**Hand-over note: AC servo motor, 750 W**

The customer makes motor components on its own lines. It wants a complete flange-mounted AC servo motor, with a built-in incremental encoder and two flying leads, to sell to builders of indexing tables and feed axes. It plans 20,000 a year, with dedicated tooling. Any motor must replace any other without resetting the drive.

**Output**
- 750 W: 2.4 N m at 3000 rpm; peak 7.05 N m for 3 s; top speed 4500 rpm.
- Rotor inertia at most 1.0 × 10⁻⁴ kg m², for fast indexing.
- Shaft loads: 392 N radial at the middle of the projecting shaft, with 147 N thrust pushing inwards. Bearings to last 15,000 h at these loads and 3000 rpm.
- The machine holds its own load, so no brake.

**Fits the machine**
- 80 mm square flange, 70 h7 pilot 3 mm high, four M5 bolts on a 90 mm circle, on the diagonals.
- Shaft 19 h6, 35 mm from the mounting face, with a 6 × 6 × 22 key and an M5 thread in its end.
- Body within 80 × 80 mm and 125 mm behind the mounting face. On one side the cable outlet may reach 60 mm from the axis.
- Mass at most 2.6 kg.

**Fits the existing drive**
- 230 V, three-phase; 4 A rms continuous, 14 A rms for 3 s.
- Feedback of 10,000 counts a turn, serial over RS-485, on a 5 V supply.
- Leads end in circular couplings: M17 × 1 with four poles for power, M23 × 1 with seventeen for feedback.

**Surroundings**
- Coolant spray: IP65, except at the shaft opening and the lead ends.
- Runs in air up to 40 °C, without a fan. Stored from −20 to 65 °C.

**Design reasoning**

**What the shaft and the drive ask**

750 W at 3000 rpm is 2.4 N m. The drive gives 4 A for it, so the motor needs at least 0.6 N m/A. Top speed pulls the other way: the winding's voltage at 4500 rpm must stay below 230 V.

The bearings stand 68.5 mm apart, at 10.5 and 79 mm behind the mounting face. The 392 N acts 17.5 mm in front of that face. The front bearing carries 392 × 96.5 / 68.5 = 552 N and the rear one 160 N.

**A rotor slim enough to index**

Torque follows the rotor's volume, but inertia also grows with the square of its diameter. I choose 40 mm across and 42 mm long. A solid steel drum of that size has 0.83 × 10⁻⁴ kg m²; shaft ends and bearing rings add about 0.13. A 50 mm rotor of equal volume would be 27 mm long and reach 1.3 × 10⁻⁴, which is too much.

Eight N42SH loaf magnets, 11 × 4.2 mm, are glued on an octagonal laminated core under a 0.25 mm glass-fibre band. At 4500 rpm a 13 g magnet pulls outwards with 0.013 × 0.0176 × 471² = 51 N, or 0.11 MPa on its glue. The air gap is 0.5 mm.

**Twelve separate teeth**

A distributed winding would be smooth, but its end turns span 22 mm and cross the other phases. I would allow 20 mm for them at each end, against 8 mm for coils on single teeth. The 24 mm difference would make the body 137 mm long, over the 125 allowed.

A one-piece core with tooth coils leaves 1.7 mm between the shoes for a winding needle carrying 0.88 mm wire, and the needle's path costs copper. So each tooth is its own pack of 84 stamped sheets of 0.5 mm, wound in the open. The twelve are then closed round a mandrel and laser welded.

Each coil has 50 turns of 0.8 mm wire, four coils in series to a phase. I estimate 0.64 N m/A, to be tested. Rated torque then takes 2.4 / 0.64 = 3.75 A. Peak torque would take 11 A without saturation; with it I expect about 12.1 A. The voltage, 39 V per 1000 rpm, reaches 176 V at 4500 rpm. But magnets 80 K hotter lose about 9% of their flux, and rated torque then takes 4.1 A.

PET liners wrap each coil side, and PBT bobbin ends cover the packs. A ring-shaped FR4 board joins the coils. Filled epoxy buries it all and carries heat to the housing.

**A housing that grips the stator**

A die-cast housing with 1.5° of draft would lose 1.9 mm over its 73 mm length, as much as its thinnest wall over the core. An extrusion has no draft, and its screw ports come already at M4 tapping size. I use 6063-T6, sawn, bored and anodised. Scooped corners clear the M5 heads.

The core is 0.096 to 0.12 mm larger than its bore and is shrunk in. A hot housing gives up about 0.075 mm. The last 0.021 mm strains a 2 mm wall to 19 MPa, which presses with 1 MPa. With friction of 0.15 over 10,000 mm² at 38 mm radius, that holds over 50 N m, without counting the resin. The core's own limits are not in the model yet; they must be set to keep this grip.

Flange and bracket are A380 die castings, turned where they locate. Their spigots carry O-rings, and four M4 screws hold each to the housing.

**The rear bearing is the fixed one**

The encoder disc runs 0.3 mm from its slit mask. With the front bearing fixed, 86 mm of shaft lies between bearing and disc. If the shaft is 80 K hotter than the frame, it grows 86 × 12 × 10⁻⁶ × 80 = 0.08 mm, over a quarter of the gap. From a fixed rear bearing, 17.5 mm away, it grows 0.02 mm.

So the 6201 behind is held between a lip and a screwed steel plate, with a circlip on the shaft. The 6004 in front slides against a 75 N wave washer; an O-ring in its seat resists creep. The rear bearing sits partly inside the winding's bore, which saves about 7 mm of length.

With ratings of 9.4 and 6.8 kN from the tables, the front bearing lasts (9400/552)³ million turns, about 27,000 h. The rear one sees 147 + 75 = 222 N of thrust besides its 160 N, an equivalent load near 445 N, and lasts about 20,000 h.

The C45 shaft is turned and ground. At the front bearing it bends with 392 × 28 = 11,000 N mm, only 14 MPa in 20 mm diameter. The machine's 19 mm coupling sets its size, not strength.

**Reading 10,000 counts**

A glass disc of 2500 lines, read in quadrature, gives 10,000 counts. At 14.5 mm radius, 0.01 mm of eccentricity shifts the reading by 0.04°, about one count. The disc is therefore centred on the motor's own bearings before its glue cures on a brass hub. One 48 mm bore in the bracket locates both the bearing plate and the encoder's base.

For exchange without resetting, direct current locks the rotor while the disc is turned to its mark. Slots in the base then trim ±4° against the winding's voltage.

The lead brings 5 V, but the receiver runs at 3.3 V and gives bare pulses, which the drive cannot read. So three chips, good for 125 °C, sit on the board's rear face: a regulator, a counter and an RS-485 driver. At 4500 rpm the counter, a small microcontroller, takes 75 × 10,000 = 750,000 counts a second. A reply of 40 bits at 2.5 Mbit/s lasts 16 µs. The small capacitors and resistors that the chips need, and the board's tracks, are still to be laid out.

I allow 50 mA for the lamp, 15 for the receiver, 30 for the counter and 45 for the driver, 140 mA in all. Even if all of it passes the regulator, that sheds only 1.7 × 0.14 = 0.24 W. At 100 K/W it runs 24 K above the air behind the winding, which I expect at 85 °C, and so reaches 109 °C.

**Leads and spray**

Both leads pass a rubber grommet in the cover's outlet. A steel clamp squeezes each 6.5 mm jacket by 1 mm, so that a pull does not reach the plugs. The phases plug into a socket that reaches through the bracket, earth is screwed to the bracket, and the encoder has a five-way plug. The couplings, bearings, magnets, screws and O-rings are bought.

The cover is moulded PBT-GF30. A die-cut silicone sponge under it is squeezed from 2 to 1.2 mm, with the cover's screws and the bracket's body screws outside the seal.

**Order of assembly and service**

The front bearing is 42 mm across and the stator's bore 41, so the rotor cannot enter from behind. It stands on its tip with that bearing fitted. The wound housing, with bracket and rear bearing, comes down over it, and a sleeve presses on the rear inner ring only. The circlip follows, then the flange, encoder, leads and cover.

Four screws open the cover to reach encoder and plugs. The potted winding cannot be repaired; it is changed with its housing.

**Check against the brief**

- Rated 2.4 N m and peak 7.05 N m: to be tested; estimates are 3.75 of 4 A and 12.1 of 14 A with cold magnets. Hot, 4.1 A is too much: the coils need more turns, and 53 would bring 3.9 A.
- 4500 rpm: voltage met without load, at 176 of 230 V; the winding's own drop is to be worked out, and running under load to be tested.
- Inertia: met, below 0.96 of 1.0 × 10⁻⁴ kg m².
- Shaft loads and life: met by calculation, 20,000 h at the worse bearing.
- No brake: met.
- Flange, pilot, shaft, key and thread: met. 80 mm square, four holes on 90 mm; 70 h7 × 3; 19 h6 × 35; 6 × 6 × 22; M5.
- Size: met. 80 × 80 mm; 113.2 mm to the cover screws' heads; outlet 53 mm from the axis.
- Mass: met, 2.3 of 2.6 kg.
- Counts and couplings: met, with 4 × 2500 counts, M17 × 1 with four poles and M23 × 1 with seventeen. 5 V supply: met by calculation, at 140 mA and 109 of 125 °C in the regulator. Serial link: to be tested on the drive. The counter's program must follow the drive's message format, which the customer has to supply.
- Exchange without resetting: to be tested after trimming.
- IP65: to be tested.
- 40 °C air: to be tested, once the winding's temperature is worked out from at least 3 × 3.75² × 0.8 = 34 W of copper loss. No sensor guards the winding; the drive must limit its current, which the customer has yet to confirm.
- Storage: to be tested. At −20 °C the shrink fit grows to 0.155 mm, a mean hoop stress of 143 MPa and more in the thin walls. They may yield locally and lose some grip. Before release their peak stress must be calculated, and the fit or the walls changed if they yield.
- 20,000 a year: the main pieces suit dedicated dies and moulds; line rate to be tested.

One more weak spot: an outward pull above 75 N overcomes the wave washer, and the disc then moves towards its mask by the bearing's play, which is still to be checked against the 0.3 mm gap. The brief asks only for inward thrust.

design.py (build123d, millimetres) builds the pieces and their assembly, and ends with product, the parts list, where each made piece names the folder of its shop programs. Its other words: bodies: what moves as one, the first standing still; joins: how the copies of a body hold; joints: a tree, each at 0 in the pose drawn; cables: drawn only; order: each copy with the way it comes from, and how far; show: about six seconds of the product at work; stands: false if it is held, hung or bolted down; mounted: what a wall, door or bench holds; carries: the load of its use; yearly: how many are made in a year; spec: the ratings, loads, sizes and flows of such a product; drives: what moves each axis; tolerances: datums, sizes and fits that matter, by piece. Part 1 of 2:

FILE: design.py
"""AC servo motor, 750 W, 3000 rpm, 2.4 N m: frame 80, twelve teeth, eight poles, optical encoder, two flying leads.

In each piece z runs along the shaft toward the rear, and +X points to the cable outlet.
Sizes that end in _Z are measured from the mounting face.
"""

import math

from build123d import *


# Outline that flange collar, housing, bracket and cover share
FRAME = 80
LOBE_R = 4
LOBE_X = 22  # a screw stands in the middle of each of the eight lobes
LOBE_Y = FRAME / 2 - LOBE_R
SCOOP_R = 7.5  # the corners are scooped out for the mounting bolts
BODY_L = 112.2
CAST_DRAFT = 1.5
CORE_DRAFT = 3
CAST_FILLET = 1
MOULD_DRAFT = 1
LEAD_IN = 0.4
M3, M4, M5 = 3, 4, 5
TAP_DRILL = {M3: 2.5, M4: 3.3, M5: 4.2}
CLEAR = {M3: 3.4, M4: 4.5}
DRILL_POINT = 140

# Front flange
FLANGE_T = 8
FLANGE_R = 4.5
PILOT_D, PILOT_H = 70, 3
BOLT_CIRCLE, BOLT_HOLE = 90, 6
NOTCH_W, NOTCH_DEPTH = 8.4, 5
RECESS_D, RECESS_Z = 32, -1
STEP_D, STEP_Z = 29, 1
SHAFT_HOLE = 23
WEB_Z, WEB_HAUNCH = 1, 2.5  # floor of the cored ring behind the pilot, and its slope up to the rim
FRONT_BOSS_D, FRONT_BOSS_Z = 49, 15.5
CREEP_CORD, CREEP_GROOVE_D, CREEP_GROOVE_W, CREEP_Z = 1.5, 44.5, 2, 10  # an O-ring keeps the sliding bearing from creeping round
RIB_T, RIB_DROP = 2.5, 4
LIGHTENING_D, LIGHTENING_DEPTH = 4.6, 6.5
M3_BOSS_D, M3_THREAD, M3_DRILLED = 7, 7.5, 9

# Housing
HOUSING_Z, HOUSING_L = 10, 73
BAND_Y, BAND_SUNK, GROOVES, GROOVE_PITCH, GROOVE_DEPTH = 18.4, 0.2, 8, 0.75, 0.07
FRONT_REGISTER, STATOR_BORE, REAR_REGISTER, REAR_REGISTER_L = 75, 76, 76.3, 4
M4_THREAD = 10
SPIGOT_L, SPIGOT_WALL, SPIGOT_PLAY = 3.5, 2.2, 0.03
O_RING_CORD, O_GROOVE_W, O_GROOVE_DEPTH, O_GROOVE_AT = 1, 1.3, 0.76, 1

# Bearings: bore, outside, width, outside of the inner ring. The rear one is clamped, so that the encoder's disc keeps its place.
FRONT_BEARING, FRONT_BEARING_Z = (20, 42, 12, 27), 4.5  # 6004, sliding
REAR_BEARING, REAR_BEARING_Z = (12, 32, 10, 18.4), 74  # 6201, fixed
BALL_PLAY, BALL_SHARE, RING_CHAMFER = 0.02, 0.29, 0.4
WAVE_OD, WAVE_ID, WAVE_T, WAVE_FITTED = 41.6, 35, 0.5, 2  # 4.0 high when free, 75 N as fitted
RETAINER_CIRCLE, RETAINER_PLAY, RETAINER_BORE, RETAINER_T = 39, 0.2, 27.5, 1.5
RETAINER_THREAD, RETAINER_DRILLED = 5.6, 6.6
RETAINER_NIP = 0.15  # the outer ring stands proud of its seat by this
RETAINER_Z = REAR_BEARING_Z + REAR_BEARING[2]

# Stator: twelve wound teeth, welded to a ring, shrunk into the housing and potted
TEETH, LAYERS, SHEET = 12, 84, 0.5
CORE_Z, CORE_L = 24, LAYERS * SHEET
CORE_MID_Z, CORE_END_Z = CORE_Z + CORE_L / 2, CORE_Z + CORE_L
SHRINK_FIT = 0.1  # 0.096 to 0.12 with the bore's limits; the hot housing takes 0.075, and the rest holds 50 N m without the resin
STATOR_ID = 41
TOOTH_W, TOOTH_X, YOKE_X = 6, 22, 33.5
SHOE_W, SHOE_X = 9, 21
SLOT_R, WELD_NOTCH_R = 0.5, 0.6
TONGUE_R, TONGUE_AT = 0.8, 35.8
LOCK_D, LOCK_H, LOCK_GRIP, LOCK_XS = 1.5, 0.25, 0.02, (24.5, 31)  # half-sheared pegs, by which the die stacks the sheets to a pack
PEG_D, PEG_X, PEG_L, PEG_PLAY = 2, 35, 1.5, 0.1
LINER_T, LINER_OVER, LINER_LIP, FLAP_X, FLAP_PLAY = 0.2, 2.3, 2.6, 20.9, 0.02
BOBBIN_FLOOR, BOBBIN_EDGE_R, BOBBIN_HOLLOW_W, BOBBIN_HOLLOW_H = 2.7, 1.2, 3, 1.2
BOBBIN_IN, BOBBIN_OUT, BOBBIN_W = 20.7, 36.3, 14
CHEEK_H, PAD_H, POST_H, POST_W = 5.5, 6, 9.6, 7
COIL_FROM, COIL_TO, COIL_GAP, COIL_BORE = 22.3, 33.1, 0.23, TOOTH_W + 2 * LINER_T
WIRE_D, COIL_TURNS, TAIL_H = 0.8, 50, 6.6  # 58 % copper; six layers hold 53 turns of grade 2 wire, 0.884 over the enamel
PIN_D, PIN_X, PIN_Y, PIN_IN, PIN_L, PIN_GRIP = 1, 34.6, 5.2, 3, 9, 0.04
BOARD_T = 1.6
RING_OD, RING_ID, RING_HOLE, RING_Z = 74, 43, 1.3, CORE_END_Z + POST_H
POTTING_FRONT_Z, POTTING_REAR_Z, POTTING_GAP = 14.2, 78.7, 1

# Phase socket: it stands on the connection ring and reaches through the bracket, on +Y
PHASE_R, PHASE_ANGLE, PHASE_PITCH, PHASE_TAIL = 31.5, 90, 5, 2.6
PHASE_W, PHASE_T, PHASE_H, PHASE_WALL, PHASE_PLUG_IN, PHASE_PLUG_OUT = 16, 5, 13.3, 0.8, 8, 7
PHASE_ON_RING = -6  # from the middle of the first tooth
STATOR_TURN = PHASE_ANGLE - PHASE_ON_RING

# Shaft and rotor
SHAFT_D, SHAFT_OUT = 19, 35
LAND_D = 19.8
KEY_W, KEY_L, KEYWAY_DEPTH, KEY_FROM_TIP = 6, 22, 3.5, 2
TIP_THREAD, TIP_DRILLED = 10, 13
COLLAR_D, CORE_SEAT_D, NECK_D, STUB_D, STUB_PLAY, SHAFT_END_Z = 24, 21, 17, 8, 0.02, 97.5
FLAT_DEPTH, FLAT_W = 0.5, 5
CORE_KEY_W, CORE_KEY_DEPTH, CORE_KEY_PLAY = 5, 1, 0.1  # a tab in the core's bore sets the poles to the flat for the encoder
CORE_FIT, JOURNAL_FIT, KEY_FIT = 0.04, 0.005, 0.02  # interference: knurled core seat, middle of k5 for the bearings, keyway P9
CLIP_T, CLIP_GROOVE_D, CLIP_GROOVE_W = 1, 11.5, 1.1  # DIN 471, 12 x 1
CLIP_B, CLIP_LUG, CLIP_GAP, CLIP_HOLE = 1.8, 3.3, 3.3, 1.7
POLES, BED_R, NIB_H, ROTOR_LOCK_R = 8, 15.5, 1.5, 13  # the core is an octagon with a sunk bed for each magnet
MAGNET_W, MAGNET_T, CROWN_R = 11, 4.2, 11
MAGNET_PLAY, GLUE_LINE, ROTOR_D = 0.1, 0.05, 40
CROWN_AT = BED_R + GLUE_LINE + MAGNET_T - CROWN_R

# Rear bracket
BRACKET_Z, BRACKET_T = HOUSING_Z + HOUSING_L, 4
DECK_Z = BRACKET_Z + BRACKET_T
PLATE_T, REAR_BOSS_D, REAR_BOSS_Z, LIP_D, RETAINER_BOSS_Z = 2.5, 39, 72.5, 28, 79.3
REGISTER_D, BASE_Z, BASE_PAD_D = 48, 87.5, 8  # one bore pilots the retainer and the encoder's base, which seats on its rim
PAD_R = 3  # the cover stops on four pads as high as the squeezed gasket
DOWEL_D, DOWEL_H = 5.4, 2.7  # hollow dowels that locate the cover
TONGUE_W, OUTLET_X = 27, 50
WINDOW_PLAY, WINDOW_R = 0.5, 1.3  # round the phase socket
EARTH_AT, EARTH_BOSS_H, INNER_BOSS_H = (18, 24), 3, 3.5

# Leads, their grommet and their clamp
LEAD_D, LEAD_Y, LEAD_Z, LEAD_SQUEEZE = 6.5, 5.5, 93, 0.5
OUTLET_H = 53
CORE_D, CORE_LAY, SIGNAL_D = 1.6, 1.15, 1
CLAMP_X, CLAMP_Y, CLAMP_W, CLAMP_T, CLAMP_BOSS_D = 29, 12.5, 8, 2, 6.5
CLAMP_Z = LEAD_Z + LEAD_D / 2 - LEAD_SQUEEZE
TUNNEL_W, TUNNEL_H, TUNNEL_DRAFT, MOUTH_W, MOUTH_H, MOUTH_R = 23, 10.4, 3, 21, 9.6, 3
GROMMET_X, GROMMET_LIP, GROMMET_END_PLAY, SLEEVE_D = 35.8, 1.3, 0.5, 8.6
GROMMET_SQUEEZE, MOUTH_SQUEEZE, GROMMET_GRIP = 0.4, 0.2, 0.4  # oversize in the tunnel and in the mouth, undersize on a lead

# Gasket and cover
GASKET_T, GASKET_GAP, GASKET_BORE, GASKET_WEB = 2, 1.2, 68, 3.5  # closed-cell silicone sponge, squeezed by 0.8
COVER_Z = DECK_Z + GASKET_GAP
COVER_L = BODY_L - COVER_Z
COVER_INSET, WALL, COVER_EDGE_R = 0.1, 2, 2.5
COVER_INSIDE_R, COVER_CORNER_R = WALL / 2, 1.6  # inside corners: under the roofs, and upright ones at the rim, which the draft narrows to half the wall
POCKET_R, POCKET_Z, POCKET_WALL = 4.8, 94, 1.6
SEAT_R, SEAT_DEPTH, SCREW_BOSS_R = 3.2, 1.4, 4.8  # the heads stand a little proud of the back
LABEL_W, LABEL_L, LABEL_T, LABEL_X, LABEL_Z = 25, 16, 0.1, 9, 101.3

# Encoder
TRACK_R, DISC_D, DISC_BORE, DISC_T, DISC_Z = 14.5, 33, 11, 1, 96.5
HUB_Z, HUB_D, HUB_FLANGE_D, HUB_FLANGE_T, HUB_PILOT_H, SET_SCREW_Z = 90.5, 15, 17, 1.2, 1.5, 93.2  # the hub stops on a shoulder at HUB_Z
SLIP = 0.03
BASE_D, BASE_T, BASE_BORE, BASE_SPIGOT_H, BASE_SPIGOT_T, BASE_PLAY = 51.6, 2, 13, 1.7, 1.3, 0.1
EAR_R, EAR_L, EAR_W, EAR_ANGLE, EAR_SWING = 29.5, 8, 12, 135, 8
POST_R, POST_D, POST_ANGLE, POST_PILOT, POST_PILOT_L, POST_CORE = 20, 4.6, 60, 1.75, 6.5, 2.4
LAMP_ANGLE, LAMP_D, LAMP_Z, LAMP_H, LAMP_PLAY = 120, 4.7, 91, 4.2, 0.2
LAMP_RIM_D, LAMP_RIM_T, LAMP_TAB, LAMP_TAB_ANGLE = 5.4, 0.4, 1, 135  # flange and index tab of the TO-46 header
LAMP_LEG_D, LAMP_PITCH, LAMP_PIN_R, LAMP_PIN_L = 0.45, 2.54, 21.2, 16
MASK_W, MASK_L, MASK_T, MASK_GAP, MASK_SUNK, MASK_PLAY, MASK_RIM = 7, 7.6, 0.5, 0.3, 0.3, 0.1, 1
MASK_Z = DISC_Z - MASK_GAP - MASK_T
BOARD_D, BOARD_Z, BOARD_HOLE = 46.5, 99.7, 2.4
CHIP_W, SMALL_CHIP_W, CHIP_T = 5, 3, 0.9  # QFN32 and DFN8
COUNTER_AT, REGULATOR_AT, DRIVER_AT = (0, 3), (-8, -7), (0, -7)  # on the board's rear face, the last two beside their ways of the socket
SOCKET_AT, SOCKET_W, SOCKET_L, SOCKET_H, SOCKET_BACK = (-2, -15.5), 13.9, 6, 5.5, 1.6  # JST PH, five ways, side entry, surface mount
PLUG_W, PLUG_L, PLUG_H, PLUG_IN, PLUG_GRIP, SOCKET_PITCH = 10.6, 6.8, 3.6, 4.8, 0.04, 2

# Connectors: thread, body diameter, length of the bare shell, whole length, width over flats, poles
ENCODER_CONNECTOR = (23, 26, 16.5, 52, 24, 17)  # M23 x 1
POWER_CONNECTOR = (17, 21, 15, 48, 19, 4)  # M17 x 1

BODY_SCREWS = [(-LOBE_X, LOBE_Y), (-LOBE_Y, -LOBE_X), (LOBE_X, -LOBE_Y), (LOBE_Y, LOBE_X)]
COVER_SCREWS = [(-x, y) for x, y in BODY_SCREWS]
CLAMP_SCREWS = [(CLAMP_X, CLAMP_Y), (CLAMP_X, -CLAMP_Y)]
UP = (Align.CENTER, Align.CENTER, Align.MIN)
DOWN = (Align.CENTER, Align.CENTER, Align.MAX)


def tan(degrees):
    return math.tan(math.radians(degrees))


def polar(radius, degrees):
    return radius * math.cos(math.radians(degrees)), radius * math.sin(math.radians(degrees))


def turned_by(xy, degrees):
    return polar(math.hypot(*xy), math.degrees(math.atan2(xy[1], xy[0])) + degrees)


RETAINER_SCREWS = [polar(RETAINER_CIRCLE / 2, POST_ANGLE + 120 * k) for k in range(3)]
BASE_SCREWS = [polar(EAR_R, EAR_ANGLE + 180 * k) for k in range(2)]
BOARD_SCREWS = [polar(POST_R, POST_ANGLE + 120 * k) for k in range(3)]
PHASE_AT = polar(PHASE_R, PHASE_ANGLE)
PHASE_WAYS = (0, PHASE_PITCH, -PHASE_PITCH)  # U, V, W across the socket
LAMP_PINS = [(LAMP_PIN_R, side * LAMP_PITCH / 2) for side in (1, -1)]


# ---- Sketches that several pieces share

def body_outline(z=0, inset=0):
    """The square with scooped corners and eight lobes."""
    with BuildSketch(Plane.XY.offset(z)) as outline:
        across, flat = FRAME - 2 * inset, 2 * (LOBE_X + LOBE_R - inset)
        Rectangle(across, flat)
        Rectangle(flat, across)
        corners = outline.vertices().group_by(lambda v: round(math.hypot(v.X, v.Y), 2))
        fillet(corners[0], SCOOP_R + inset)
        fillet(outline.vertices().group_by(lambda v: round(math.hypot(v.X, v.Y), 2))[-1], LOBE_R - inset)
    return outline.sketch


def drafted(outline, height, angle):
    """The outline drawn up along z, its sides leaning in by the angle."""
    with BuildPart() as prism:
        extrude(outline, amount=height)
        draft(prism.faces().filter_by(Plane.XY, reverse=True), Plane.XY.offset(outline.center().Z), angle)
    return prism.part


def floor_edges(casting, z):
    """Where walls, ribs and bosses meet the floors at that height."""
    return casting.faces().filter_by(Plane.XY).filter_by_position(Axis.Z, z - 0.01, z + 0.01).edges()


def lobe_corners(screws, radius, z=0):
    """A corner of that radius round each screw, open to both outsides of its lobe."""
    with BuildSketch(Plane.XY.offset(z)) as corners:
        reach = 2 * LOBE_R
        with Locations([(x + math.copysign(reach, x), y + math.copysign(reach, y)) for x, y in screws]):
            RectangleRounded(2 * (reach + radius), 2 * (reach + radius), radius)
    return corners.sketch


def half_section(points):
    """A section of (radius, z) points to revolve about z."""
    with BuildSketch(Plane.XZ) as section:
        Polygon(*points, align=None)
    return section.sketch


def spigot_section(bore, z, way):
    """A spigot for that bore, with its O-ring groove and lead-in; it stands on z and points the given way."""
    r, root = (bore - SPIGOT_PLAY) / 2, bore / 2 - O_GROOVE_DEPTH
    inner, end = bore / 2 - SPIGOT_WALL, O_GROOVE_AT + O_GROOVE_W
    steps = [(inner - SPIGOT_L * tan(CORE_DRAFT), 0), (r, 0), (r, O_GROOVE_AT), (root, O_GROOVE_AT), (root, end), (r, end),
             (r, SPIGOT_L - LEAD_IN), (r - LEAD_IN, SPIGOT_L), (inner, SPIGOT_L)]
    return half_section([(x, z + way * h) for x, h in steps])


def tapped_hole(d, thread, drilled):
    """A blind tapped hole from z = 0 downward, with the drill's point."""
    core = TAP_DRILL[d] / 2
    with BuildPart() as hole:
        revolve(half_section([(0, 0), (d / 2, 0), (d / 2, -thread), (core, -thread), (core, -drilled), (0, -drilled - core / tan(DRILL_POINT / 2))]), Axis.Z)
    return hole.part


def trapezoid(x, width, height, draft, radius, z=0):
    """A section across the outlet at x, standing on z, with rounded upper corners."""
    with BuildSketch(Plane.YZ.offset(x)) as section:
        with Locations((0, z)):
            Trapezoid(width, height, 90 - draft, align=(Align.CENTER, Align.MIN))
        fillet(section.vertices().group_by(Axis.Y)[-1], radius)
    return section.sketch


# ---- Frame

def make_front_flange():
    boss_z, floor = FRONT_BOSS_Z, FRONT_BEARING_Z - WAVE_FITTED
    ring_r = FRONT_REGISTER / 2 - SPIGOT_WALL - SPIGOT_L * tan(CORE_DRAFT)
    foot_r = ring_r - (HOUSING_Z - WEB_Z - WEB_HAUNCH) * tan(CORE_DRAFT)
    with BuildPart() as flange:
        with BuildSketch(Plane.XY.offset(FLANGE_T)):
            RectangleRounded(FRAME, FRAME, FLANGE_R)
        extrude(amount=-FLANGE_T, taper=CAST_DRAFT)
        add(drafted(body_outline(FLANGE_T), HOUSING_Z - FLANGE_T, CAST_DRAFT))
        Cylinder(PILOT_D / 2, PILOT_H, align=DOWN)
        chamfer(flange.edges().sort_by(Axis.Z)[0], LEAD_IN)
        revolve(spigot_section(FRONT_REGISTER, HOUSING_Z, 1), Axis.Z)
        # cored ring, bearing boss and ribs
        revolve(half_section([(0, WEB_Z), (foot_r - WEB_HAUNCH, WEB_Z), (foot_r, WEB_Z + WEB_HAUNCH), (ring_r, HOUSING_Z), (0, HOUSING_Z)]), Axis.Z, mode=Mode.SUBTRACT)
        with BuildSketch(Plane.XY.offset(WEB_Z)):
            Circle(FRONT_BOSS_D / 2 + (boss_z - WEB_Z) * tan(CAST_DRAFT))
        extrude(amount=boss_z - WEB_Z, taper=CAST_DRAFT)
        with BuildSketch(Plane.XY.offset(WEB_Z)):
            with PolarLocations((FRONT_BOSS_D / 2 + ring_r) / 2, 6, 30):
                Rectangle(ring_r - FRONT_BOSS_D / 2 + RIB_T, RIB_T)
        extrude(amount=HOUSING_Z - RIB_DROP - WEB_Z, taper=CORE_DRAFT)
        fillet(floor_edges(flange.part, WEB_Z), CAST_FILLET)
        with Locations([(x, y, HOUSING_Z) for x, y in COVER_SCREWS]):
            Cone(LIGHTENING_D / 2 - LIGHTENING_DEPTH * tan(CORE_DRAFT), LIGHTENING_D / 2, LIGHTENING_DEPTH, align=DOWN, mode=Mode.SUBTRACT)
        # recess round the shaft, and the seat for wave washer and bearing with its O-ring groove
        seat = FRONT_BEARING[1] / 2
        revolve(half_section([(0, -PILOT_H), (RECESS_D / 2, -PILOT_H), (RECESS_D / 2, RECESS_Z), (STEP_D / 2, RECESS_Z), (STEP_D / 2, STEP_Z),
                              (SHAFT_HOLE / 2, STEP_Z), (SHAFT_HOLE / 2, floor), (seat, floor), (seat, boss_z - LEAD_IN), (seat + LEAD_IN, boss_z), (0, boss_z)]),
                Axis.Z, mode=Mode.SUBTRACT)
        with Locations((0, 0, CREEP_Z)):
            Cylinder(CREEP_GROOVE_D / 2, CREEP_GROOVE_W, mode=Mode.SUBTRACT)
        # notches for the heads of the body screws, in a pinwheel
        with BuildSketch():
            with PolarLocations(0, 4):
                with Locations((-LOBE_X, LOBE_Y + NOTCH_W / 2)):
                    SlotCenterToCenter(NOTCH_W, NOTCH_W, rotation=90)
        extrude(amount=NOTCH_DEPTH, taper=CORE_DRAFT, mode=Mode.SUBTRACT)
        with Locations(BODY_SCREWS):
            Hole(CLEAR[M4] / 2)
        with PolarLocations(BOLT_CIRCLE / 2, 4, 45):
            Hole(BOLT_HOLE / 2)
    return flange.part


def housing_section():
    """The extrusion without its bore: two sunk bands of fine ribs on each face, a screw port in each lobe."""
    outline, half = body_outline(), GROOVES * GROOVE_PITCH / 2
    ribs = [(-BAND_SUNK - GROOVE_DEPTH * (k % 2), half - k * GROOVE_PITCH / 2) for k in range(2 * GROOVES + 1)]
    with BuildSketch() as section:
        add(outline)
        with PolarLocations(FRAME / 2, 4):
            with Locations((0, BAND_Y), (0, -BAND_Y)):
                Polygon((0, half + BAND_SUNK), *ribs, (0, -half - BAND_SUNK), align=None, mode=Mode.SUBTRACT)
        with Locations(BODY_SCREWS + COVER_SCREWS):
            Circle(TAP_DRILL[M4] / 2, mode=Mode.SUBTRACT)
    return section.sketch


def make_housing():
    front, middle, rear = FRONT_REGISTER / 2, STATOR_BORE / 2, REAR_REGISTER / 2
    stop, mouth = CORE_Z - HOUSING_Z, HOUSING_L - REAR_REGISTER_L
    with BuildPart() as housing:
        extrude(housing_section(), amount=HOUSING_L)
        # the stator passes the rear register freely and stops on the step at the front one
        revolve(half_section([(0, 0), (front + LEAD_IN, 0), (front, LEAD_IN), (front, stop), (middle, stop), (middle, mouth - LEAD_IN), (rear, mouth),
                              (rear, HOUSING_L - LEAD_IN), (rear + LEAD_IN, HOUSING_L), (0, HOUSING_L)]), Axis.Z, mode=Mode.SUBTRACT)
        with Locations([(x, y, z) for x, y in BODY_SCREWS for z in (0, HOUSING_L - M4_THREAD)]):
            Cylinder(M4 / 2, M4_THREAD, align=UP, mode=Mode.SUBTRACT)
    return housing.part


def deck_outline(z=0, inset=0):
    """The body's outline with the tongue under the cable outlet."""
    outline = body_outline(0, inset)
    with BuildSketch(Plane.XY.offset(z)) as deck:
        add(outline)
        with Locations((FRAME / 2, 0)):
            RectangleRounded(2 * (OUTLET_X - FRAME / 2 - inset), TONGUE_W - 2 * inset, WALL)
    return deck.sketch


def phase_window(z=0):
    with BuildSketch(Plane.XY.offset(z)) as window:
        with Locations(PHASE_AT):
            RectangleRounded(PHASE_W + 2 * WINDOW_PLAY, PHASE_T + 2 * WINDOW_PLAY, WINDOW_R)
    return window.sketch


def make_rear_bracket():
    under, boss_z, lip_z = BRACKET_T - PLATE_T, REAR_BOSS_Z - BRACKET_Z, REAR_BEARING_Z - BRACKET_Z
    floor, rim_z, hub_z = RETAINER_Z - RETAINER_NIP - BRACKET_Z, BASE_Z - BRACKET_Z, under - INNER_BOSS_H
    ring_r, hub_r = REAR_REGISTER / 2 - SPIGOT_WALL - SPIGOT_L * tan(CORE_DRAFT), REGISTER_D / 2 + PLATE_T
    seat, register, clamp_h = REAR_BEARING[1] / 2, REGISTER_D / 2, CLAMP_Z - DECK_Z
    pads = body_outline(BRACKET_T, 2 * COVER_INSET) & lobe_corners(COVER_SCREWS, PAD_R, BRACKET_T)
    with BuildPart() as bracket:
        add(drafted(deck_outline(), BRACKET_T, CAST_DRAFT))
        revolve(spigot_section(REAR_REGISTER, 0, -1), Axis.Z)
        # inside: hub, bearing boss, ribs and bosses under the tapped holes
        Cone(ring_r, ring_r - under * tan(CORE_DRAFT), under, align=UP, mode=Mode.SUBTRACT)
        with Locations((0, 0, under)):
            Cone(hub_r, hub_r + INNER_BOSS_H * tan(CORE_DRAFT), INNER_BOSS_H, align=DOWN)
            Cone(REAR_BOSS_D / 2, REAR_BOSS_D / 2 + (under - boss_z) * tan(CAST_DRAFT), under - boss_z, align=DOWN)
        with BuildSketch(Plane.XY.offset(under)):
            with PolarLocations((hub_r + ring_r) / 2, 3, -90):
                Rectangle(ring_r - hub_r + 2, RIB_T)
        extrude(amount=-INNER_BOSS_H, taper=CORE_DRAFT)
        with Locations([(x, y, under) for x, y in BASE_SCREWS + [EARTH_AT]]):
            Cone(M3_BOSS_D / 2, M3_BOSS_D / 2 + INNER_BOSS_H * tan(CORE_DRAFT), INNER_BOSS_H, align=DOWN)
        fillet(floor_edges(bracket.part, under), CAST_FILLET / 2)
        drop = hub_z + BRACKET_Z - RETAINER_BOSS_Z
        with Locations([(x, y, hub_z) for x, y in RETAINER_SCREWS]):
            Cone(M3_BOSS_D / 2, M3_BOSS_D / 2 + drop * tan(CORE_DRAFT), drop, align=DOWN)
        extrude(phase_window(), amount=BRACKET_T, taper=-CORE_DRAFT, mode=Mode.SUBTRACT)
        extrude(pads, amount=GASKET_GAP)
        # outside: seat of the encoder's base, dowels for the cover, earth boss, saddle and posts of the lead clamp
        with BuildSketch(Plane.XY.offset(BRACKET_T)):
            Circle(BASE_D / 2)
            SlotCenterToCenter(2 * EAR_R, BASE_PAD_D, rotation=EAR_ANGLE)
        extrude(amount=rim_z - BRACKET_T)
        with BuildSketch(Plane.XY.offset(BRACKET_T)):
            with Locations(COVER_SCREWS):
                Circle(DOWEL_D / 2)
        extrude(amount=DOWEL_H, taper=CORE_DRAFT)
        with BuildSketch(Plane.XY.offset(BRACKET_T)):
            with Locations(EARTH_AT):
                Circle(M3_BOSS_D / 2)
        extrude(amount=EARTH_BOSS_H, taper=CORE_DRAFT)
        with Locations([(x, y, BRACKET_T) for x, y in CLAMP_SCREWS]):
            Cone(CLAMP_BOSS_D / 2 + clamp_h * tan(CORE_DRAFT), CLAMP_BOSS_D / 2, clamp_h, align=UP)
        with BuildSketch(Plane.XY.offset(BRACKET_T)):
            with Locations((CLAMP_X, 0)):
                Rectangle(RIB_T + 1, 2 * CLAMP_Y)
        extrude(amount=LEAD_Z - LEAD_D / 2 + LEAD_SQUEEZE - DECK_Z, taper=CORE_DRAFT)
        # the bearing goes in from the rear, against a lip; the register lies in line with its seat
        revolve(half_section([(0, boss_z), (LIP_D / 2, boss_z), (LIP_D / 2, lip_z), (seat, lip_z), (seat, floor - LEAD_IN), (seat + LEAD_IN, floor),
                              (register, floor), (register, rim_z - LEAD_IN), (register + LEAD_IN, rim_z), (0, rim_z)]), Axis.Z, mode=Mode.SUBTRACT)
        with Locations(BODY_SCREWS):
            Hole(CLEAR[M4] / 2)
        with Locations(COVER_SCREWS + BASE_SCREWS + [EARTH_AT]):
            Hole(M3 / 2)
        short, hole = tapped_hole(M3, RETAINER_THREAD, RETAINER_DRILLED), tapped_hole(M3, M3_THREAD, M3_DRILLED)
        with Locations([(x, y, floor) for x, y in RETAINER_SCREWS]):
            add(short, mode=Mode.SUBTRACT)
        with Locations([(x, y, BRACKET_T + clamp_h) for x, y in CLAMP_SCREWS]):
            add(hole, mode=Mode.SUBTRACT)
    return bracket.part


def make_bearing_retainer():
    with BuildPart() as retainer:
        with BuildSketch():
            Circle((REGISTER_D - RETAINER_PLAY) / 2)
            Circle(RETAINER_BORE / 2, mode=Mode.SUBTRACT)
            with Locations(RETAINER_SCREWS):
                Circle(CLEAR[M3] / 2, mode=Mode.SUBTRACT)
        extrude(amount=RETAINER_T)
    return retainer.part


# ---- Cover, gasket and cable outlet

def cover_hollow(plan, height, angle):
    """What a core leaves free in the cover: the plan drawn up with draft, its corners and the edges of its roof rounded."""
    edges = plan.outer_wire().order_edges()
    corners = [edge @ 0 for before, edge in zip(edges[-1:] + edges[:-1], edges) if (before % 1).get_angle(edge % 0) > 1]
    with BuildSketch(Plane.XY.offset(plan.center().Z)) as rounded:
        add(plan)
        for corner in corners:
            fillet(rounded.vertices().sort_by_distance(corner)[0], COVER_CORNER_R)
    with BuildPart() as hollow:
        add(drafted(rounded.sketch, height, angle))
        fillet(hollow.faces().sort_by(Axis.Z)[-1].edges(), COVER_INSIDE_R)
    return hollow.part


def cover_room():
    """The room inside the cover: an even wall behind the outline, the screw pockets and the screw bosses, and the tunnel for the grommet."""
    inside, pockets = body_outline(0, COVER_INSET + WALL), lobe_corners(BODY_SCREWS, POCKET_R + POCKET_WALL)
    bosses = lobe_corners(COVER_SCREWS, SCREW_BOSS_R)
    with BuildSketch() as plan:
        add(inside)
        add([pockets, bosses], mode=Mode.SUBTRACT)
    with BuildSketch() as tunnel:
        with Locations((FRAME / 2, 0)):
            Rectangle(2 * (OUTLET_X - COVER_INSET - WALL - FRAME / 2), TUNNEL_W)
    with BuildPart() as room:
        add(cover_hollow(plan.face(), COVER_L - WALL, MOULD_DRAFT))
        add(cover_hollow(tunnel.face(), TUNNEL_H, TUNNEL_DRAFT))
    return room.part


def cover_skin():
    with BuildPart() as skin:
        add(drafted(body_outline(0, COVER_INSET), COVER_L, MOULD_DRAFT))
        fillet(skin.faces().sort_by(Axis.Z)[-1].edges(), COVER_EDGE_R)
        with BuildSketch():  # hood of the cable outlet
            with Locations((FRAME / 2, 0)):
                RectangleRounded(2 * (OUTLET_X - COVER_INSET - FRAME / 2), TONGUE_W - 2 * COVER_INSET, WALL)
        hood = extrude(amount=TUNNEL_H + WALL, taper=TUNNEL_DRAFT, mode=Mode.PRIVATE)
        add(hood.fillet(WALL / 2, hood.faces().sort_by(Axis.Z)[-1].edges()))
    return skin.part


def cover_windows():
    """The mouth of the cable outlet, and the pockets over the heads of the body screws."""
    with BuildPart() as windows:
        extrude(trapezoid(FRAME / 2, MOUTH_W, MOUTH_H, 2 * TUNNEL_DRAFT, MOUTH_R), amount=FRAME / 2)
        extrude(lobe_corners(BODY_SCREWS, POCKET_R), amount=POCKET_Z - COVER_Z, taper=CORE_DRAFT)
    return windows.part


def make_rear_cover():
    seat_z, counterbore, roof = COVER_L - SEAT_DEPTH, DOWEL_H - GASKET_GAP, POCKET_Z - COVER_Z
    lobe_cores = body_outline(roof, COVER_INSET + POCKET_WALL) & lobe_corners(BODY_SCREWS, POCKET_R - 0.4, roof)
    with BuildPart() as cover:
        add(cover_skin())
        # seats, holes and counterbores for the cover screws
        extrude(lobe_corners(COVER_SCREWS, SEAT_R, COVER_L), amount=-SEAT_DEPTH, taper=CORE_DRAFT, mode=Mode.SUBTRACT)
        with Locations(COVER_SCREWS):
            Cone(CLEAR[M3] / 2 + seat_z * tan(MOULD_DRAFT / 2), CLEAR[M3] / 2, seat_z, align=UP, mode=Mode.SUBTRACT)
            Cone(DOWEL_D / 2 + 0.2, DOWEL_D / 2 + 0.1, counterbore, align=UP, mode=Mode.SUBTRACT)
        add(cover_room(), mode=Mode.SUBTRACT)
        add(cover_windows(), mode=Mode.SUBTRACT)
        # the lobes behind the pockets are cored out to keep the wall even
        add([cover_hollow(plan, BODY_L - WALL - POCKET_Z, MOULD_DRAFT) for plan in lobe_cores.faces()], mode=Mode.SUBTRACT)
    return cover.part


def make_cover_gasket():
    """It runs inside all eight screws, and a tongue of it closes the bracket's window round the phase socket."""
    deck, pockets, pads = deck_outline(0, 2 * COVER_INSET), lobe_corners(BODY_SCREWS, POCKET_R), lobe_corners(COVER_SCREWS, PAD_R + 0.1)
    with BuildPart() as gasket:
        with BuildSketch():
            add(deck)
            add([pockets, pads], mode=Mode.SUBTRACT)
            Circle(GASKET_BORE / 2, mode=Mode.SUBTRACT)
            with Locations((CLAMP_X, 0)):
                SlotCenterToCenter(2 * CLAMP_Y, CLAMP_BOSS_D + 1.3, rotation=90, mode=Mode.SUBTRACT)
            with Locations(PHASE_AT):
                RectangleRounded(PHASE_W + 2 * GASKET_WEB, PHASE_T + 2 * GASKET_WEB, 1)
                RectangleRounded(PHASE_W, PHASE_T, SLOT_R, mode=Mode.SUBTRACT)
            Circle(BASE_D / 2 + 0.2, mode=Mode.SUBTRACT)
        extrude(amount=GASKET_T)
    return gasket.part


def make_lead_grommet():
    """Drawn free: the hood squeezes it onto the leads.."""
    wall_x, end_x = FRAME / 2 - COVER_INSET - WALL - GROMMET_END_PLAY, OUTLET_X - COVER_INSET - WALL - TUNNEL_H * tan(TUNNEL_DRAFT)
    axis, more = LEAD_Z - COVER_Z, GROMMET_SQUEEZE
    with BuildPart() as grommet:
        extrude(trapezoid(GROMMET_X, TUNNEL_W + 2 * GROMMET_LIP, TUNNEL_H + GROMMET_LIP, TUNNEL_DRAFT, 1), amount=wall_x - GROMMET_X)
        extrude(trapezoid(wall_x, TUNNEL_W + 2 * more, TUNNEL_H + more, TUNNEL_DRAFT, COVER_INSIDE_R + more), amount=end_x - wall_x)
        fillet(grommet.faces().sort_by(Axis.X)[-1].edges().sort_by(Axis.Z)[1:], COVER_INSIDE_R)
        extrude(trapezoid(end_x, MOUTH_W + 2 * MOUTH_SQUEEZE, MOUTH_H + MOUTH_SQUEEZE, 2 * TUNNEL_DRAFT, MOUTH_R), amount=OUTLET_X - end_x)
        with BuildSketch(Plane.YZ.offset(OUTLET_X)):
            with Locations((LEAD_Y, axis), (-LEAD_Y, axis)):
                Circle(SLEEVE_D / 2)
        extrude(amount=OUTLET_H - OUTLET_X)
        with BuildSketch(Plane.YZ):
            with Locations((LEAD_Y, axis), (-LEAD_Y, axis)):
                Circle((LEAD_D - GROMMET_GRIP) / 2)
        extrude(amount=OUTLET_H, mode=Mode.SUBTRACT)
    return grommet.part


def make_lead_clamp():
    with BuildPart() as clamp:
        with BuildSketch():
            SlotCenterToCenter(2 * CLAMP_Y, CLAMP_W, rotation=90)
            with Locations((0, CLAMP_Y), (0, -CLAMP_Y)):
                Circle(CLEAR[M3] / 2, mode=Mode.SUBTRACT)
        extrude(amount=CLAMP_T)
    return clamp.part


def make_rating_label():
    with BuildPart() as label:
        with BuildSketch():
            RectangleRounded(LABEL_W, LABEL_L, 1)
        extrude(amount=LABEL_T)
    return label.part


# ---- Stator. Each tooth lies along +X.

HALF_PITCH = 180 / TEETH


def tooth_plan(inner, outer, z=0):
    """One tooth with its shoe and its share of the yoke, between two radii."""
    side = [(STATOR_ID / 2 - 1, SHOE_W / 2), (SHOE_X, SHOE_W / 2), (TOOTH_X, TOOTH_W / 2), (YOKE_X, TOOTH_W / 2),
            (YOKE_X, YOKE_X * tan(HALF_PITCH)), (FRAME / 2, FRAME / 2 * tan(HALF_PITCH))]
    with BuildSketch(Plane.XY.offset(z)) as plan:
        Polygon(*[(x, -y) for x, y in side], *side[::-1], align=None)
        fillet(plan.vertices().filter_by(lambda v: abs(abs(v.Y) - TOOTH_W / 2) < 0.01), SLOT_R)
        Circle(outer, mode=Mode.INTERSECT)
        Circle(inner, mode=Mode.SUBTRACT)
    return plan.sketch


STATOR_LOCKS = [(x, 0) for x in LOCK_XS]


def make_stator_lamination():
    outer = (STATOR_BORE + SHRINK_FIT) / 2
    plan = tooth_plan(STATOR_ID / 2, outer)
    with BuildPart() as lamination:
        with BuildSketch():
            add(plan)
            with Locations(polar(TONGUE_AT, HALF_PITCH)):  # tongue and groove line the segments up
                Circle(TONGUE_R)
            with Locations(polar(TONGUE_AT, -HALF_PITCH)):
                Circle(TONGUE_R + SLIP, mode=Mode.SUBTRACT)
            with Locations(polar(outer, HALF_PITCH), polar(outer, -HALF_PITCH)):  # the laser seams lie sunk in these
                Circle(WELD_NOTCH_R, mode=Mode.SUBTRACT)
            with Locations((PEG_X, 0)):
                Circle(PEG_D / 2, mode=Mode.SUBTRACT)
        extrude(amount=SHEET)
        with Locations([(x, y, SHEET) for x, y in STATOR_LOCKS]):
            Cylinder((LOCK_D + LOCK_GRIP) / 2, LOCK_H, align=UP)
        with Locations(STATOR_LOCKS):
            Cylinder(LOCK_D / 2, LOCK_H, align=UP, mode=Mode.SUBTRACT)
    return lamination.part


SHOE_ANGLE = math.degrees(math.atan2((SHOE_W - TOOTH_W) / 2, TOOTH_X - SHOE_X))
LINER_RADII = (SLOT_R - LINER_T, SLOT_R - LINER_T, LINER_T)  # inside its three folds


def liner_line(inset):
    """Shoe, flank, yoke and middle of the slot, that far inside them: the two ends and the three corners between."""
    y, yoke = TOOTH_W / 2 + inset, YOKE_X - inset
    shoe, along, across = TOOTH_X + inset * tan(SHOE_ANGLE / 2), *polar(1, HALF_PITCH)
    back, up = polar(LINER_LIP - inset * tan(SHOE_ANGLE / 2), SHOE_ANGLE)
    flap = [(x, x * tan(HALF_PITCH) - (FLAP_PLAY + inset) / along) for x in (yoke, FLAP_X + inset * across)]
    return [(shoe - back, y + up), (shoe, y), (yoke, y), *flap]


def make_slot_liner():
    """Film right round one side of a coil; z = 0 is the middle of the core. The winder holds its flap open, which then parts the phases."""
    outer, inner = liner_line(0), liner_line(LINER_T)
    with BuildPart() as liner:
        with BuildSketch() as section:
            Polygon(*outer, *inner[::-1], align=None)
            for line, more in ((inner, 0), (outer, LINER_T)):
                for corner, radius in zip(line[1:4], LINER_RADII):
                    fillet(section.vertices().sort_by_distance(corner)[0], radius + more)
        extrude(amount=CORE_L / 2 + LINER_OVER, both=True)
    return liner.part


def make_bobbin_end():
    """Insulates one end of a tooth; at the rear it carries the two pins and the connection ring."""
    yoke_l, yoke_x = BOBBIN_OUT - YOKE_X, (BOBBIN_OUT + YOKE_X) / 2
    with BuildPart() as bobbin:
        extrude(trapezoid(SHOE_X, TOOTH_W, BOBBIN_FLOOR, MOULD_DRAFT, BOBBIN_EDGE_R), amount=YOKE_X - SHOE_X + 1)
        with BuildSketch():
            Polygon((BOBBIN_IN, -SHOE_W / 2), (SHOE_X, -SHOE_W / 2), (TOOTH_X, -TOOTH_W / 2), (TOOTH_X, TOOTH_W / 2),
                    (SHOE_X, SHOE_W / 2), (BOBBIN_IN, SHOE_W / 2), align=None)
        extrude(amount=CHEEK_H, taper=MOULD_DRAFT / 2)
        with BuildSketch():
            with Locations((yoke_x, 0)):
                RectangleRounded(yoke_l, BOBBIN_W, SLOT_R)
        extrude(amount=PAD_H, taper=MOULD_DRAFT / 2)
        with BuildSketch(Plane.XY.offset(PAD_H)):  # this wall holds the top layers of the coil
            with Locations((YOKE_X + 0.1, 0)):
                Rectangle(WALL, POST_W, align=(Align.MIN, Align.CENTER))
        extrude(amount=POST_H - PAD_H, taper=MOULD_DRAFT)
        with BuildSketch():  # the floor is hollow over the pack's pegs
            with Locations((sum(LOCK_XS) / 2, 0)):
                SlotCenterToCenter(LOCK_XS[1] - LOCK_XS[0], BOBBIN_HOLLOW_W)
        extrude(amount=BOBBIN_HOLLOW_H, taper=CORE_DRAFT, mode=Mode.SUBTRACT)
        with Locations((PEG_X, 0)):
            Cone((PEG_D - PEG_PLAY) / 2 - 0.1, (PEG_D - PEG_PLAY) / 2, PEG_L, align=DOWN)
        with Locations((PIN_X, PIN_Y, PAD_H), (PIN_X, -PIN_Y, PAD_H)):
            Cylinder((PIN_D - PIN_GRIP) / 2, PIN_IN, align=DOWN, mode=Mode.SUBTRACT)
    return bobbin.part


def coil_body():
    """A coil's outside, with its two ends wrapped three times round their pins; z = 0 is the middle of the core."""
    width, length = COIL_BORE, CORE_L + 2 * BOBBIN_FLOOR
    with BuildPart() as body:
        for x in (COIL_FROM, COIL_TO):
            build = x * tan(HALF_PITCH) - COIL_GAP - width / 2
            with BuildSketch(Plane.YZ.offset(x)):
                RectangleRounded(width + 2 * build, length + 2 * build, BOBBIN_EDGE_R + build)
        loft(ruled=True)
        with BuildSketch(Plane.YZ.offset(COIL_TO - 1)):
            with Locations((PIN_Y, CORE_L / 2 + TAIL_H), (-PIN_Y, CORE_L / 2 + TAIL_H)):
                Circle(WIRE_D / 2)
        extrude(amount=PIN_X - COIL_TO + 1)
        with Locations([(PIN_X, y, CORE_L / 2 + PAD_H) for y in (PIN_Y, -PIN_Y)]):
            Cylinder(PIN_D / 2 + WIRE_D, 3 * WIRE_D, align=UP)
    return body.part


def make_coil():
    """Fills its half of both slots."""
    body = coil_body()
    with BuildPart() as coil:
        add(body)
        with BuildSketch(Plane.YZ):
            RectangleRounded(COIL_BORE, CORE_L + 2 * BOBBIN_FLOOR, BOBBIN_FLOOR - LINER_OVER)
        extrude(amount=YOKE_X, mode=Mode.SUBTRACT)
        with Locations([(PIN_X, y, CORE_L / 2 + PAD_H) for y in (PIN_Y, -PIN_Y)]):
            Cylinder(PIN_D / 2, 3 * WIRE_D, align=UP, mode=Mode.SUBTRACT)
    return coil.part


def make_pin(length):
    with BuildPart() as pin:
        Cylinder(PIN_D / 2, length, align=UP)
        chamfer(pin.edges().filter_by(GeomType.CIRCLE), 0.2)
    return pin.part


PHASE_PADS = [turned_by((PHASE_R, y), PHASE_ON_RING) for y in PHASE_WAYS]


def make_connection_ring():
    with BuildPart() as ring:
        with BuildSketch():
            Circle(RING_OD / 2)
            Circle(RING_ID / 2, mode=Mode.SUBTRACT)
            with PolarLocations(PIN_X, TEETH):
                with Locations((0, PIN_Y), (0, -PIN_Y)):
                    Circle(RING_HOLE / 2, mode=Mode.SUBTRACT)
            with Locations(PHASE_PADS):
                Circle(RING_HOLE / 2, mode=Mode.SUBTRACT)
        extrude(amount=BOARD_T)
    return ring.part


def phase_nose(z, less=0):
    """The section of the plug's nose; two cut corners let it in one way only."""
    with BuildSketch(Plane.XY.offset(z)) as nose:
        Rectangle(PHASE_T - 2 * PHASE_WALL, PHASE_W - 2 * PHASE_WALL - less)
        chamfer(nose.vertices().group_by(Axis.X)[0], 1.2)
    return nose.sketch


def make_phase_socket():
    """Its three ways lie along Y."""
    with BuildPart() as socket:
        with BuildSketch():
            RectangleRounded(PHASE_T, PHASE_W, SLOT_R)
        extrude(amount=PHASE_H)
        with Locations([(0, y) for y in PHASE_WAYS]):
            Cylinder(PIN_D / 2, PHASE_TAIL, align=DOWN)
        extrude(phase_nose(PHASE_H, PLUG_GRIP), amount=-PHASE_PLUG_IN, mode=Mode.SUBTRACT)
    return socket.part


def make_phase_plug():
    with BuildPart() as plug:
        with BuildSketch(Plane.XY.offset(PHASE_H)):
            RectangleRounded(PHASE_T, PHASE_W, SLOT_R)
        extrude(amount=PHASE_PLUG_OUT)
        extrude(phase_nose(PHASE_H), amount=-PHASE_PLUG_IN)
        chamfer(plug.faces().sort_by(Axis.Z)[0].edges(), LEAD_IN)
    return plug.part


def make_stator_potting():
    """Cast under vacuum between the housing and a mandrel: it closes the slots and buries end turns, pins and connection ring."""
    bore, front, rear = STATOR_ID / 2, FRONT_REGISTER / 2, STATOR_BORE / 2
    boss_r, boss_z = FRONT_BOSS_D / 2 + POTTING_GAP, FRONT_BOSS_Z + POTTING_GAP
    # the chamfer at the front mouth leads the rotor in, and keeps the resin clear of the front bearing's outer ring
    section = half_section([(bore, boss_z + POTTING_GAP), (bore + POTTING_GAP, boss_z), (boss_r, boss_z), (boss_r, POTTING_FRONT_Z), (front, POTTING_FRONT_Z),
                            (front, CORE_Z), (rear, CORE_Z), (rear, POTTING_REAR_Z), (bore, POTTING_REAR_Z)])
    lip_x, wide = liner_line(0)[0][0], FRAME / 2 * tan(HALF_PITCH) + 1
    shoe = [(TOOTH_X, TOOTH_W / 2), (lip_x, liner_line(0)[0][1]), (lip_x, wide)]
    core = [(bore - 1, SHOE_W / 2), (TOOTH_X, SHOE_W / 2), (TOOTH_X, wide), (FRAME / 2, wide)]
    bobbin, coil = make_bobbin_end(), coil_body()
    with BuildPart() as tooth:
        with BuildSketch(Plane.XY.offset(CORE_MID_Z)):  # the slot within its liners
            Polygon(*[(x, -y) for x, y in shoe], (YOKE_X, -wide), (YOKE_X, wide), *shoe[::-1], align=None)
        extrude(amount=CORE_L / 2 + LINER_OVER, both=True)
        with BuildSketch(Plane.XY.offset(CORE_Z)):  # the core
            Polygon(*[(x, -y) for x, y in core], *core[::-1], align=None)
        extrude(amount=CORE_L)
        with Locations((0, 0, CORE_MID_Z)):
            add(coil)
        with Locations((0, 0, CORE_END_Z), Location((0, 0, CORE_Z), (180, 0, 0))):
            add(bobbin)
        with Locations([(PIN_X, y, CORE_END_Z + PAD_H - PIN_IN) for y in (PIN_Y, -PIN_Y)]):
            Cylinder(PIN_D / 2, PIN_L, align=UP)
    with BuildPart() as resin:
        revolve(section, Axis.Z)
        with PolarLocations(0, TEETH):
            add(tooth.part, mode=Mode.SUBTRACT)
        with BuildSketch(Plane.XY.offset(RING_Z)):
            Circle(RING_OD / 2)
            Circle(RING_ID / 2, mode=Mode.SUBTRACT)
        extrude(amount=BOARD_T, mode=Mode.SUBTRACT)
        with BuildSketch(Plane.XY.offset(RING_Z + BOARD_T)):
            with PolarLocations(PHASE_R, 1, PHASE_ON_RING):
                RectangleRounded(PHASE_T, PHASE_W, SLOT_R)
        extrude(amount=PHASE_H, mode=Mode.SUBTRACT)
        with Locations([(x, y, RING_Z + BOARD_T) for x, y in PHASE_PADS]):
            Cylinder(PIN_D / 2, PHASE_TAIL, align=DOWN, mode=Mode.SUBTRACT)
    return resin.part


# ---- Rotor

KEY_Z = -SHAFT_OUT + KEY_FROM_TIP + KEY_L / 2


def shaft_steps():
    """Diameter of each step, and the z at which it ends, from the tip to the encoder."""
    return [(SHAFT_D, -PILOT_H), (LAND_D, FRONT_BEARING_Z - 1), (FRONT_BEARING[0] + JOURNAL_FIT, FRONT_BEARING_Z + FRONT_BEARING[2]),
            (COLLAR_D, CORE_Z), (CORE_SEAT_D + CORE_FIT, CORE_END_Z + 1), (NECK_D, REAR_BEARING_Z),
            (REAR_BEARING[0] + JOURNAL_FIT, HUB_Z), (STUB_D - STUB_PLAY, SHAFT_END_Z)]


def shaft_profile():
    """(radius, z) along the shaft, with a lead-in at the outer end of every step."""
    steps, start, points = [(0, 0), *shaft_steps(), (0, 0)], -SHAFT_OUT, []
    for (before, _), (d, end), (after, _) in zip(steps, steps[1:], steps[2:]):
        rise, fall = min(LEAD_IN, (d - before) / 2), min(LEAD_IN, (d - after) / 2)
        points += [(d / 2 - rise, start), (d / 2, start + LEAD_IN)] if rise > 0 else [(d / 2, start)]
        points += [(d / 2, end - LEAD_IN), (d / 2 - fall, end)] if fall > 0 else [(d / 2, end)]
        start = end
    return [p for p, q in zip(points, points[1:] + [(0, 0)]) if math.dist(p, q) > 1e-6]

def make_shaft():
    with BuildPart() as shaft:
        revolve(half_section([(0, -SHAFT_OUT), *shaft_profile(), (0, SHAFT_END_Z)]), Axis.Z)
        with BuildSketch(Plane.XY.offset(RETAINER_Z)):  # groove for the DIN 471 circlip
            Circle(COLLAR_D / 2)
            Circle(CLIP_GROOVE_D / 2, mode=Mode.SUBTRACT)
        extrude(amount=CLIP_GROOVE_W, mode=Mode.SUBTRACT)
        with BuildSketch(Plane.YZ.offset(SHAFT_D / 2 - KEYWAY_DEPTH)):  # keyway to DIN 6885
            with Locations((0, KEY_Z)):
                SlotOverall(KEY_L, KEY_W - KEY_FIT, rotation=90)
        extrude(amount=KEYWAY_DEPTH, mode=Mode.SUBTRACT)
        with BuildSketch(Plane.YZ.offset(CORE_SEAT_D / 2 - CORE_KEY_DEPTH)):  # way for the core's tab, open to the rear
            with Locations((0, (CORE_Z + REAR_BEARING_Z) / 2)):
                SlotCenterToCenter(REAR_BEARING_Z - CORE_Z, CORE_KEY_W, rotation=90)
        extrude(amount=COLLAR_D, mode=Mode.SUBTRACT)
        with Locations((STUB_D / 2 - FLAT_DEPTH, 0, SET_SCREW_Z)):  # flat for the encoder hub's set screw
            Box(STUB_D, STUB_D, FLAT_W, align=(Align.MIN, Align.CENTER, Align.CENTER), mode=Mode.SUBTRACT)
        hole = tapped_hole(M5, TIP_THREAD, TIP_DRILLED)
        with Locations(Location((0, 0, -SHAFT_OUT), (180, 0, 0))):
            add(hole, mode=Mode.SUBTRACT)
    return shaft.part


ROTOR_LOCKS = [polar(ROTOR_LOCK_R, 45 + 90 * k) for k in range(4)]


def make_rotor_lamination():
    with BuildPart() as lamination:
        with BuildSketch():
            RegularPolygon(BED_R + NIB_H, POLES, major_radius=False, rotation=180 / POLES)
            with PolarLocations(BED_R + NIB_H, POLES):  # the nibs left between the beds space the magnets
                Rectangle(2 * NIB_H, MAGNET_W + MAGNET_PLAY, mode=Mode.SUBTRACT)
            Circle(CORE_SEAT_D / 2, mode=Mode.SUBTRACT)
            with Locations((CORE_SEAT_D / 2, 0)):
                Rectangle(2 * (CORE_KEY_DEPTH - CORE_KEY_PLAY), CORE_KEY_W - CORE_KEY_PLAY)
        extrude(amount=SHEET)
        with Locations([(x, y, SHEET) for x, y in ROTOR_LOCKS]):
            Cylinder((LOCK_D + LOCK_GRIP) / 2, LOCK_H, align=UP)
        with Locations(ROTOR_LOCKS):
            Cylinder(LOCK_D / 2, LOCK_H, align=UP, mode=Mode.SUBTRACT)
    return lamination.part


def make_magnet():
    """A loaf: flat below, crowned more tightly than the bore."""
    with BuildPart() as magnet:
        with BuildSketch():
            with Locations((BED_R + GLUE_LINE, 0)):
                Rectangle(2 * MAGNET_T, MAGNET_W, align=(Align.MIN, Align.CENTER))
            with Locations((CROWN_AT, 0)):
                Circle(CROWN_R, mode=Mode.INTERSECT)
        extrude(amount=CORE_L)
    return magnet.part


def make_magnet_band():
    """Drawn taut from crown to crown."""
    with BuildPart() as band:
        with BuildSketch():
            centres = RegularPolygon(CROWN_AT, POLES, mode=Mode.PRIVATE)
            add(offset(centres, ROTOR_D / 2 - CROWN_AT, mode=Mode.PRIVATE))
            add(offset(centres, CROWN_R, mode=Mode.PRIVATE), mode=Mode.SUBTRACT)
        extrude(amount=CORE_L)
    return band.part


# ---- Encoder: the lamp shines through the slit mask and the disc onto the receiver under the board

def make_encoder_base():
    """Its two ears lie along X."""
    mask_h, lamp_h, post_h, lamp_angle = MASK_Z - BASE_Z, LAMP_Z - BASE_Z, BOARD_Z - BASE_Z, LAMP_ANGLE - EAR_ANGLE
    register = (REGISTER_D - BASE_PLAY) / 2
    with BuildPart() as base:
        with BuildSketch():
            Circle(BASE_D / 2)
            RectangleRounded(2 * EAR_R + EAR_L, EAR_W, EAR_L / 2)
            for angle in (0, 180):  # slots to trim the encoder's angle
                with BuildLine(mode=Mode.PRIVATE) as swing:
                    CenterArc((0, 0), EAR_R, angle - EAR_SWING / 2, EAR_SWING)
                SlotArc(swing.edge(), CLEAR[M3], mode=Mode.SUBTRACT)
        extrude(amount=BASE_T)
        revolve(half_section([(register - BASE_SPIGOT_T, 0), (register - BASE_SPIGOT_T + 0.1, -BASE_SPIGOT_H), (register - LEAD_IN, -BASE_SPIGOT_H),
                              (register, LEAD_IN - BASE_SPIGOT_H), (register, 0)]), Axis.Z)
        Hole(BASE_BORE / 2)
        with Locations([(*polar(POST_R, POST_ANGLE - EAR_ANGLE + 120 * k), post_h) for k in range(3)]):
            Cone(POST_D / 2 + (post_h - BASE_T) * tan(MOULD_DRAFT), POST_D / 2, post_h - BASE_T, align=DOWN)
            Cone(POST_PILOT / 2 - POST_PILOT_L * tan(MOULD_DRAFT / 2), POST_PILOT / 2, POST_PILOT_L, align=DOWN, mode=Mode.SUBTRACT)
        with PolarLocations(POST_R, 3, POST_ANGLE - EAR_ANGLE):  # the posts are cored from below
            Cone(POST_CORE / 2, POST_CORE / 2 - 0.2, post_h - POST_PILOT_L - 1.2, align=UP, mode=Mode.SUBTRACT)
        # tower with a pocket for the mask, and under it a seat for the lamp's flange with a notch for its tab
        lamp = Plane.XY.rotated((0, 0, lamp_angle)).shift_origin((*polar(TRACK_R, lamp_angle), 0))
        with BuildSketch(lamp.offset(mask_h + MASK_SUNK)):
            RectangleRounded(MASK_W + 2 * MASK_RIM, MASK_L + 2 * MASK_RIM, MASK_RIM)
        extrude(amount=BASE_T - mask_h - MASK_SUNK, taper=-MOULD_DRAFT)
        with BuildSketch(lamp.offset(mask_h)):
            Rectangle(MASK_W + MASK_PLAY, MASK_L + MASK_PLAY)
        extrude(amount=MASK_SUNK, mode=Mode.SUBTRACT)
        with Locations(lamp.offset(lamp_h)):
            seat = (LAMP_RIM_D + LAMP_PLAY) / 2
            Cone(seat, seat + (mask_h - lamp_h) * tan(MOULD_DRAFT), mask_h - lamp_h, align=UP, mode=Mode.SUBTRACT)
        with BuildSketch(lamp.offset(lamp_h)):
            with PolarLocations(LAMP_RIM_D / 2, 1, LAMP_TAB_ANGLE):
                Rectangle(2 * (LAMP_TAB + LAMP_PLAY), LAMP_TAB + 2 * LAMP_PLAY)
        extrude(amount=mask_h - lamp_h, taper=-MOULD_DRAFT, mode=Mode.SUBTRACT)
        with BuildSketch(lamp.offset(mask_h + MASK_SUNK)):  # way out for the lamp's legs
            with Locations((-1, 0)):
                Rectangle(MASK_W, LAMP_PITCH + 1.1, align=(Align.MIN, Align.CENTER))
        extrude(amount=BASE_T - mask_h - MASK_SUNK, taper=MOULD_DRAFT, mode=Mode.SUBTRACT)
        with BuildSketch():  # boss under the lamp's two pins
            with PolarLocations(LAMP_PIN_R + 0.3, 1, lamp_angle):
                RectangleRounded(3.6, LAMP_PITCH + 3, SLOT_R)
        extrude(amount=-BASE_SPIGOT_H, taper=MOULD_DRAFT)
        with Locations([(*turned_by(pin, lamp_angle), BASE_T) for pin in LAMP_PINS]):
            Cylinder((PIN_D - PIN_GRIP) / 2, PIN_IN, align=DOWN, mode=Mode.SUBTRACT)
    return base.part


def make_lamp():
    """TO-46 can with a lens, its legs cut to 7 and bent out to their pins. It stands at the track's radius on +X."""
    low, bend = -0.7, 0.5
    with BuildPart() as lamp:
        with Locations((TRACK_R, 0)):
            Cylinder(LAMP_D / 2, LAMP_H, align=UP)
        fillet(lamp.edges().sort_by(Axis.Z)[-1], 1.2)
        with BuildSketch():
            with Locations((TRACK_R, 0)):
                Circle(LAMP_RIM_D / 2)
                with PolarLocations(LAMP_RIM_D / 2, 1, LAMP_TAB_ANGLE):
                    Rectangle(2 * LAMP_TAB, LAMP_TAB)
        extrude(amount=LAMP_RIM_T)
        for x, y in LAMP_PINS:
            with BuildLine():
                FilletPolyline((TRACK_R, y, bend), (TRACK_R, y, low), (x - PIN_D / 2, y, low), radius=bend)
            with BuildSketch(Plane.XY.offset(bend)):
                with Locations((TRACK_R, y)):
                    Circle(LAMP_LEG_D / 2)
            sweep()
    return lamp.part


def make_slit_mask():
    with BuildPart() as mask:
        Box(MASK_W, MASK_L, MASK_T, align=UP)
    return mask.part


def hub_profile():
    seat = DISC_Z - HUB_Z
    pilot, top = DISC_BORE / 2 - 0.1, seat + HUB_PILOT_H  # the disc is centred and turned to the poles in this play, then glued
    return [(HUB_D / 2 - LEAD_IN, 0), (HUB_D / 2, LEAD_IN), (HUB_D / 2, seat - HUB_FLANGE_T), (HUB_FLANGE_D / 2, seat - HUB_FLANGE_T),
            (HUB_FLANGE_D / 2, seat), (pilot, seat), (pilot, top - LEAD_IN), (pilot - LEAD_IN, top)]


def make_encoder_hub():
    profile = hub_profile()
    with BuildPart() as hub:
        revolve(half_section([(STUB_D / 2, LEAD_IN), (STUB_D / 2 + LEAD_IN, 0), *profile, (STUB_D / 2, profile[-1][1])]), Axis.Z)
        with BuildSketch(Plane.YZ):
            with Locations((0, SET_SCREW_Z - HUB_Z)):
                Circle(M3 / 2)
        extrude(amount=HUB_D, mode=Mode.SUBTRACT)
    return hub.part


def make_code_disc():
    with BuildPart() as disc:
        Cylinder(DISC_D / 2, DISC_T, align=UP)
        Hole(DISC_BORE / 2)
    return disc.part


def make_encoder_board():
    with BuildPart() as board:
        with BuildSketch():
            Circle(BOARD_D / 2)
            with Locations(BOARD_SCREWS):
                Circle(BOARD_HOLE / 2, mode=Mode.SUBTRACT)
            with Locations([turned_by(pin, LAMP_ANGLE) for pin in LAMP_PINS]):
                Circle(RING_HOLE / 2, mode=Mode.SUBTRACT)
        extrude(amount=BOARD_T)
    return board.part


def make_chip(width):
    """Leadless; it hangs from its board at z = 0."""
    with BuildPart() as chip:
        Box(width, width, CHIP_T, align=DOWN)
    return chip.part


def make_encoder_socket():
    """The mouth faces -y; a slot in its roof takes the plug's key."""
    with BuildPart() as socket:
        with Locations((0, SOCKET_BACK)):
            Box(SOCKET_W, SOCKET_L, SOCKET_H, align=(Align.CENTER, Align.MAX, Align.MIN))
        with Locations((0, SOCKET_BACK - SOCKET_L, (SOCKET_H - PLUG_H) / 2)):
            Box(PLUG_W - PLUG_GRIP, PLUG_IN, PLUG_H, align=(Align.CENTER, Align.MIN, Align.MIN), mode=Mode.SUBTRACT)
            Box(PLUG_W / 2, PLUG_IN, SOCKET_H, align=(Align.CENTER, Align.MIN, Align.MIN), mode=Mode.SUBTRACT)
    return socket.part
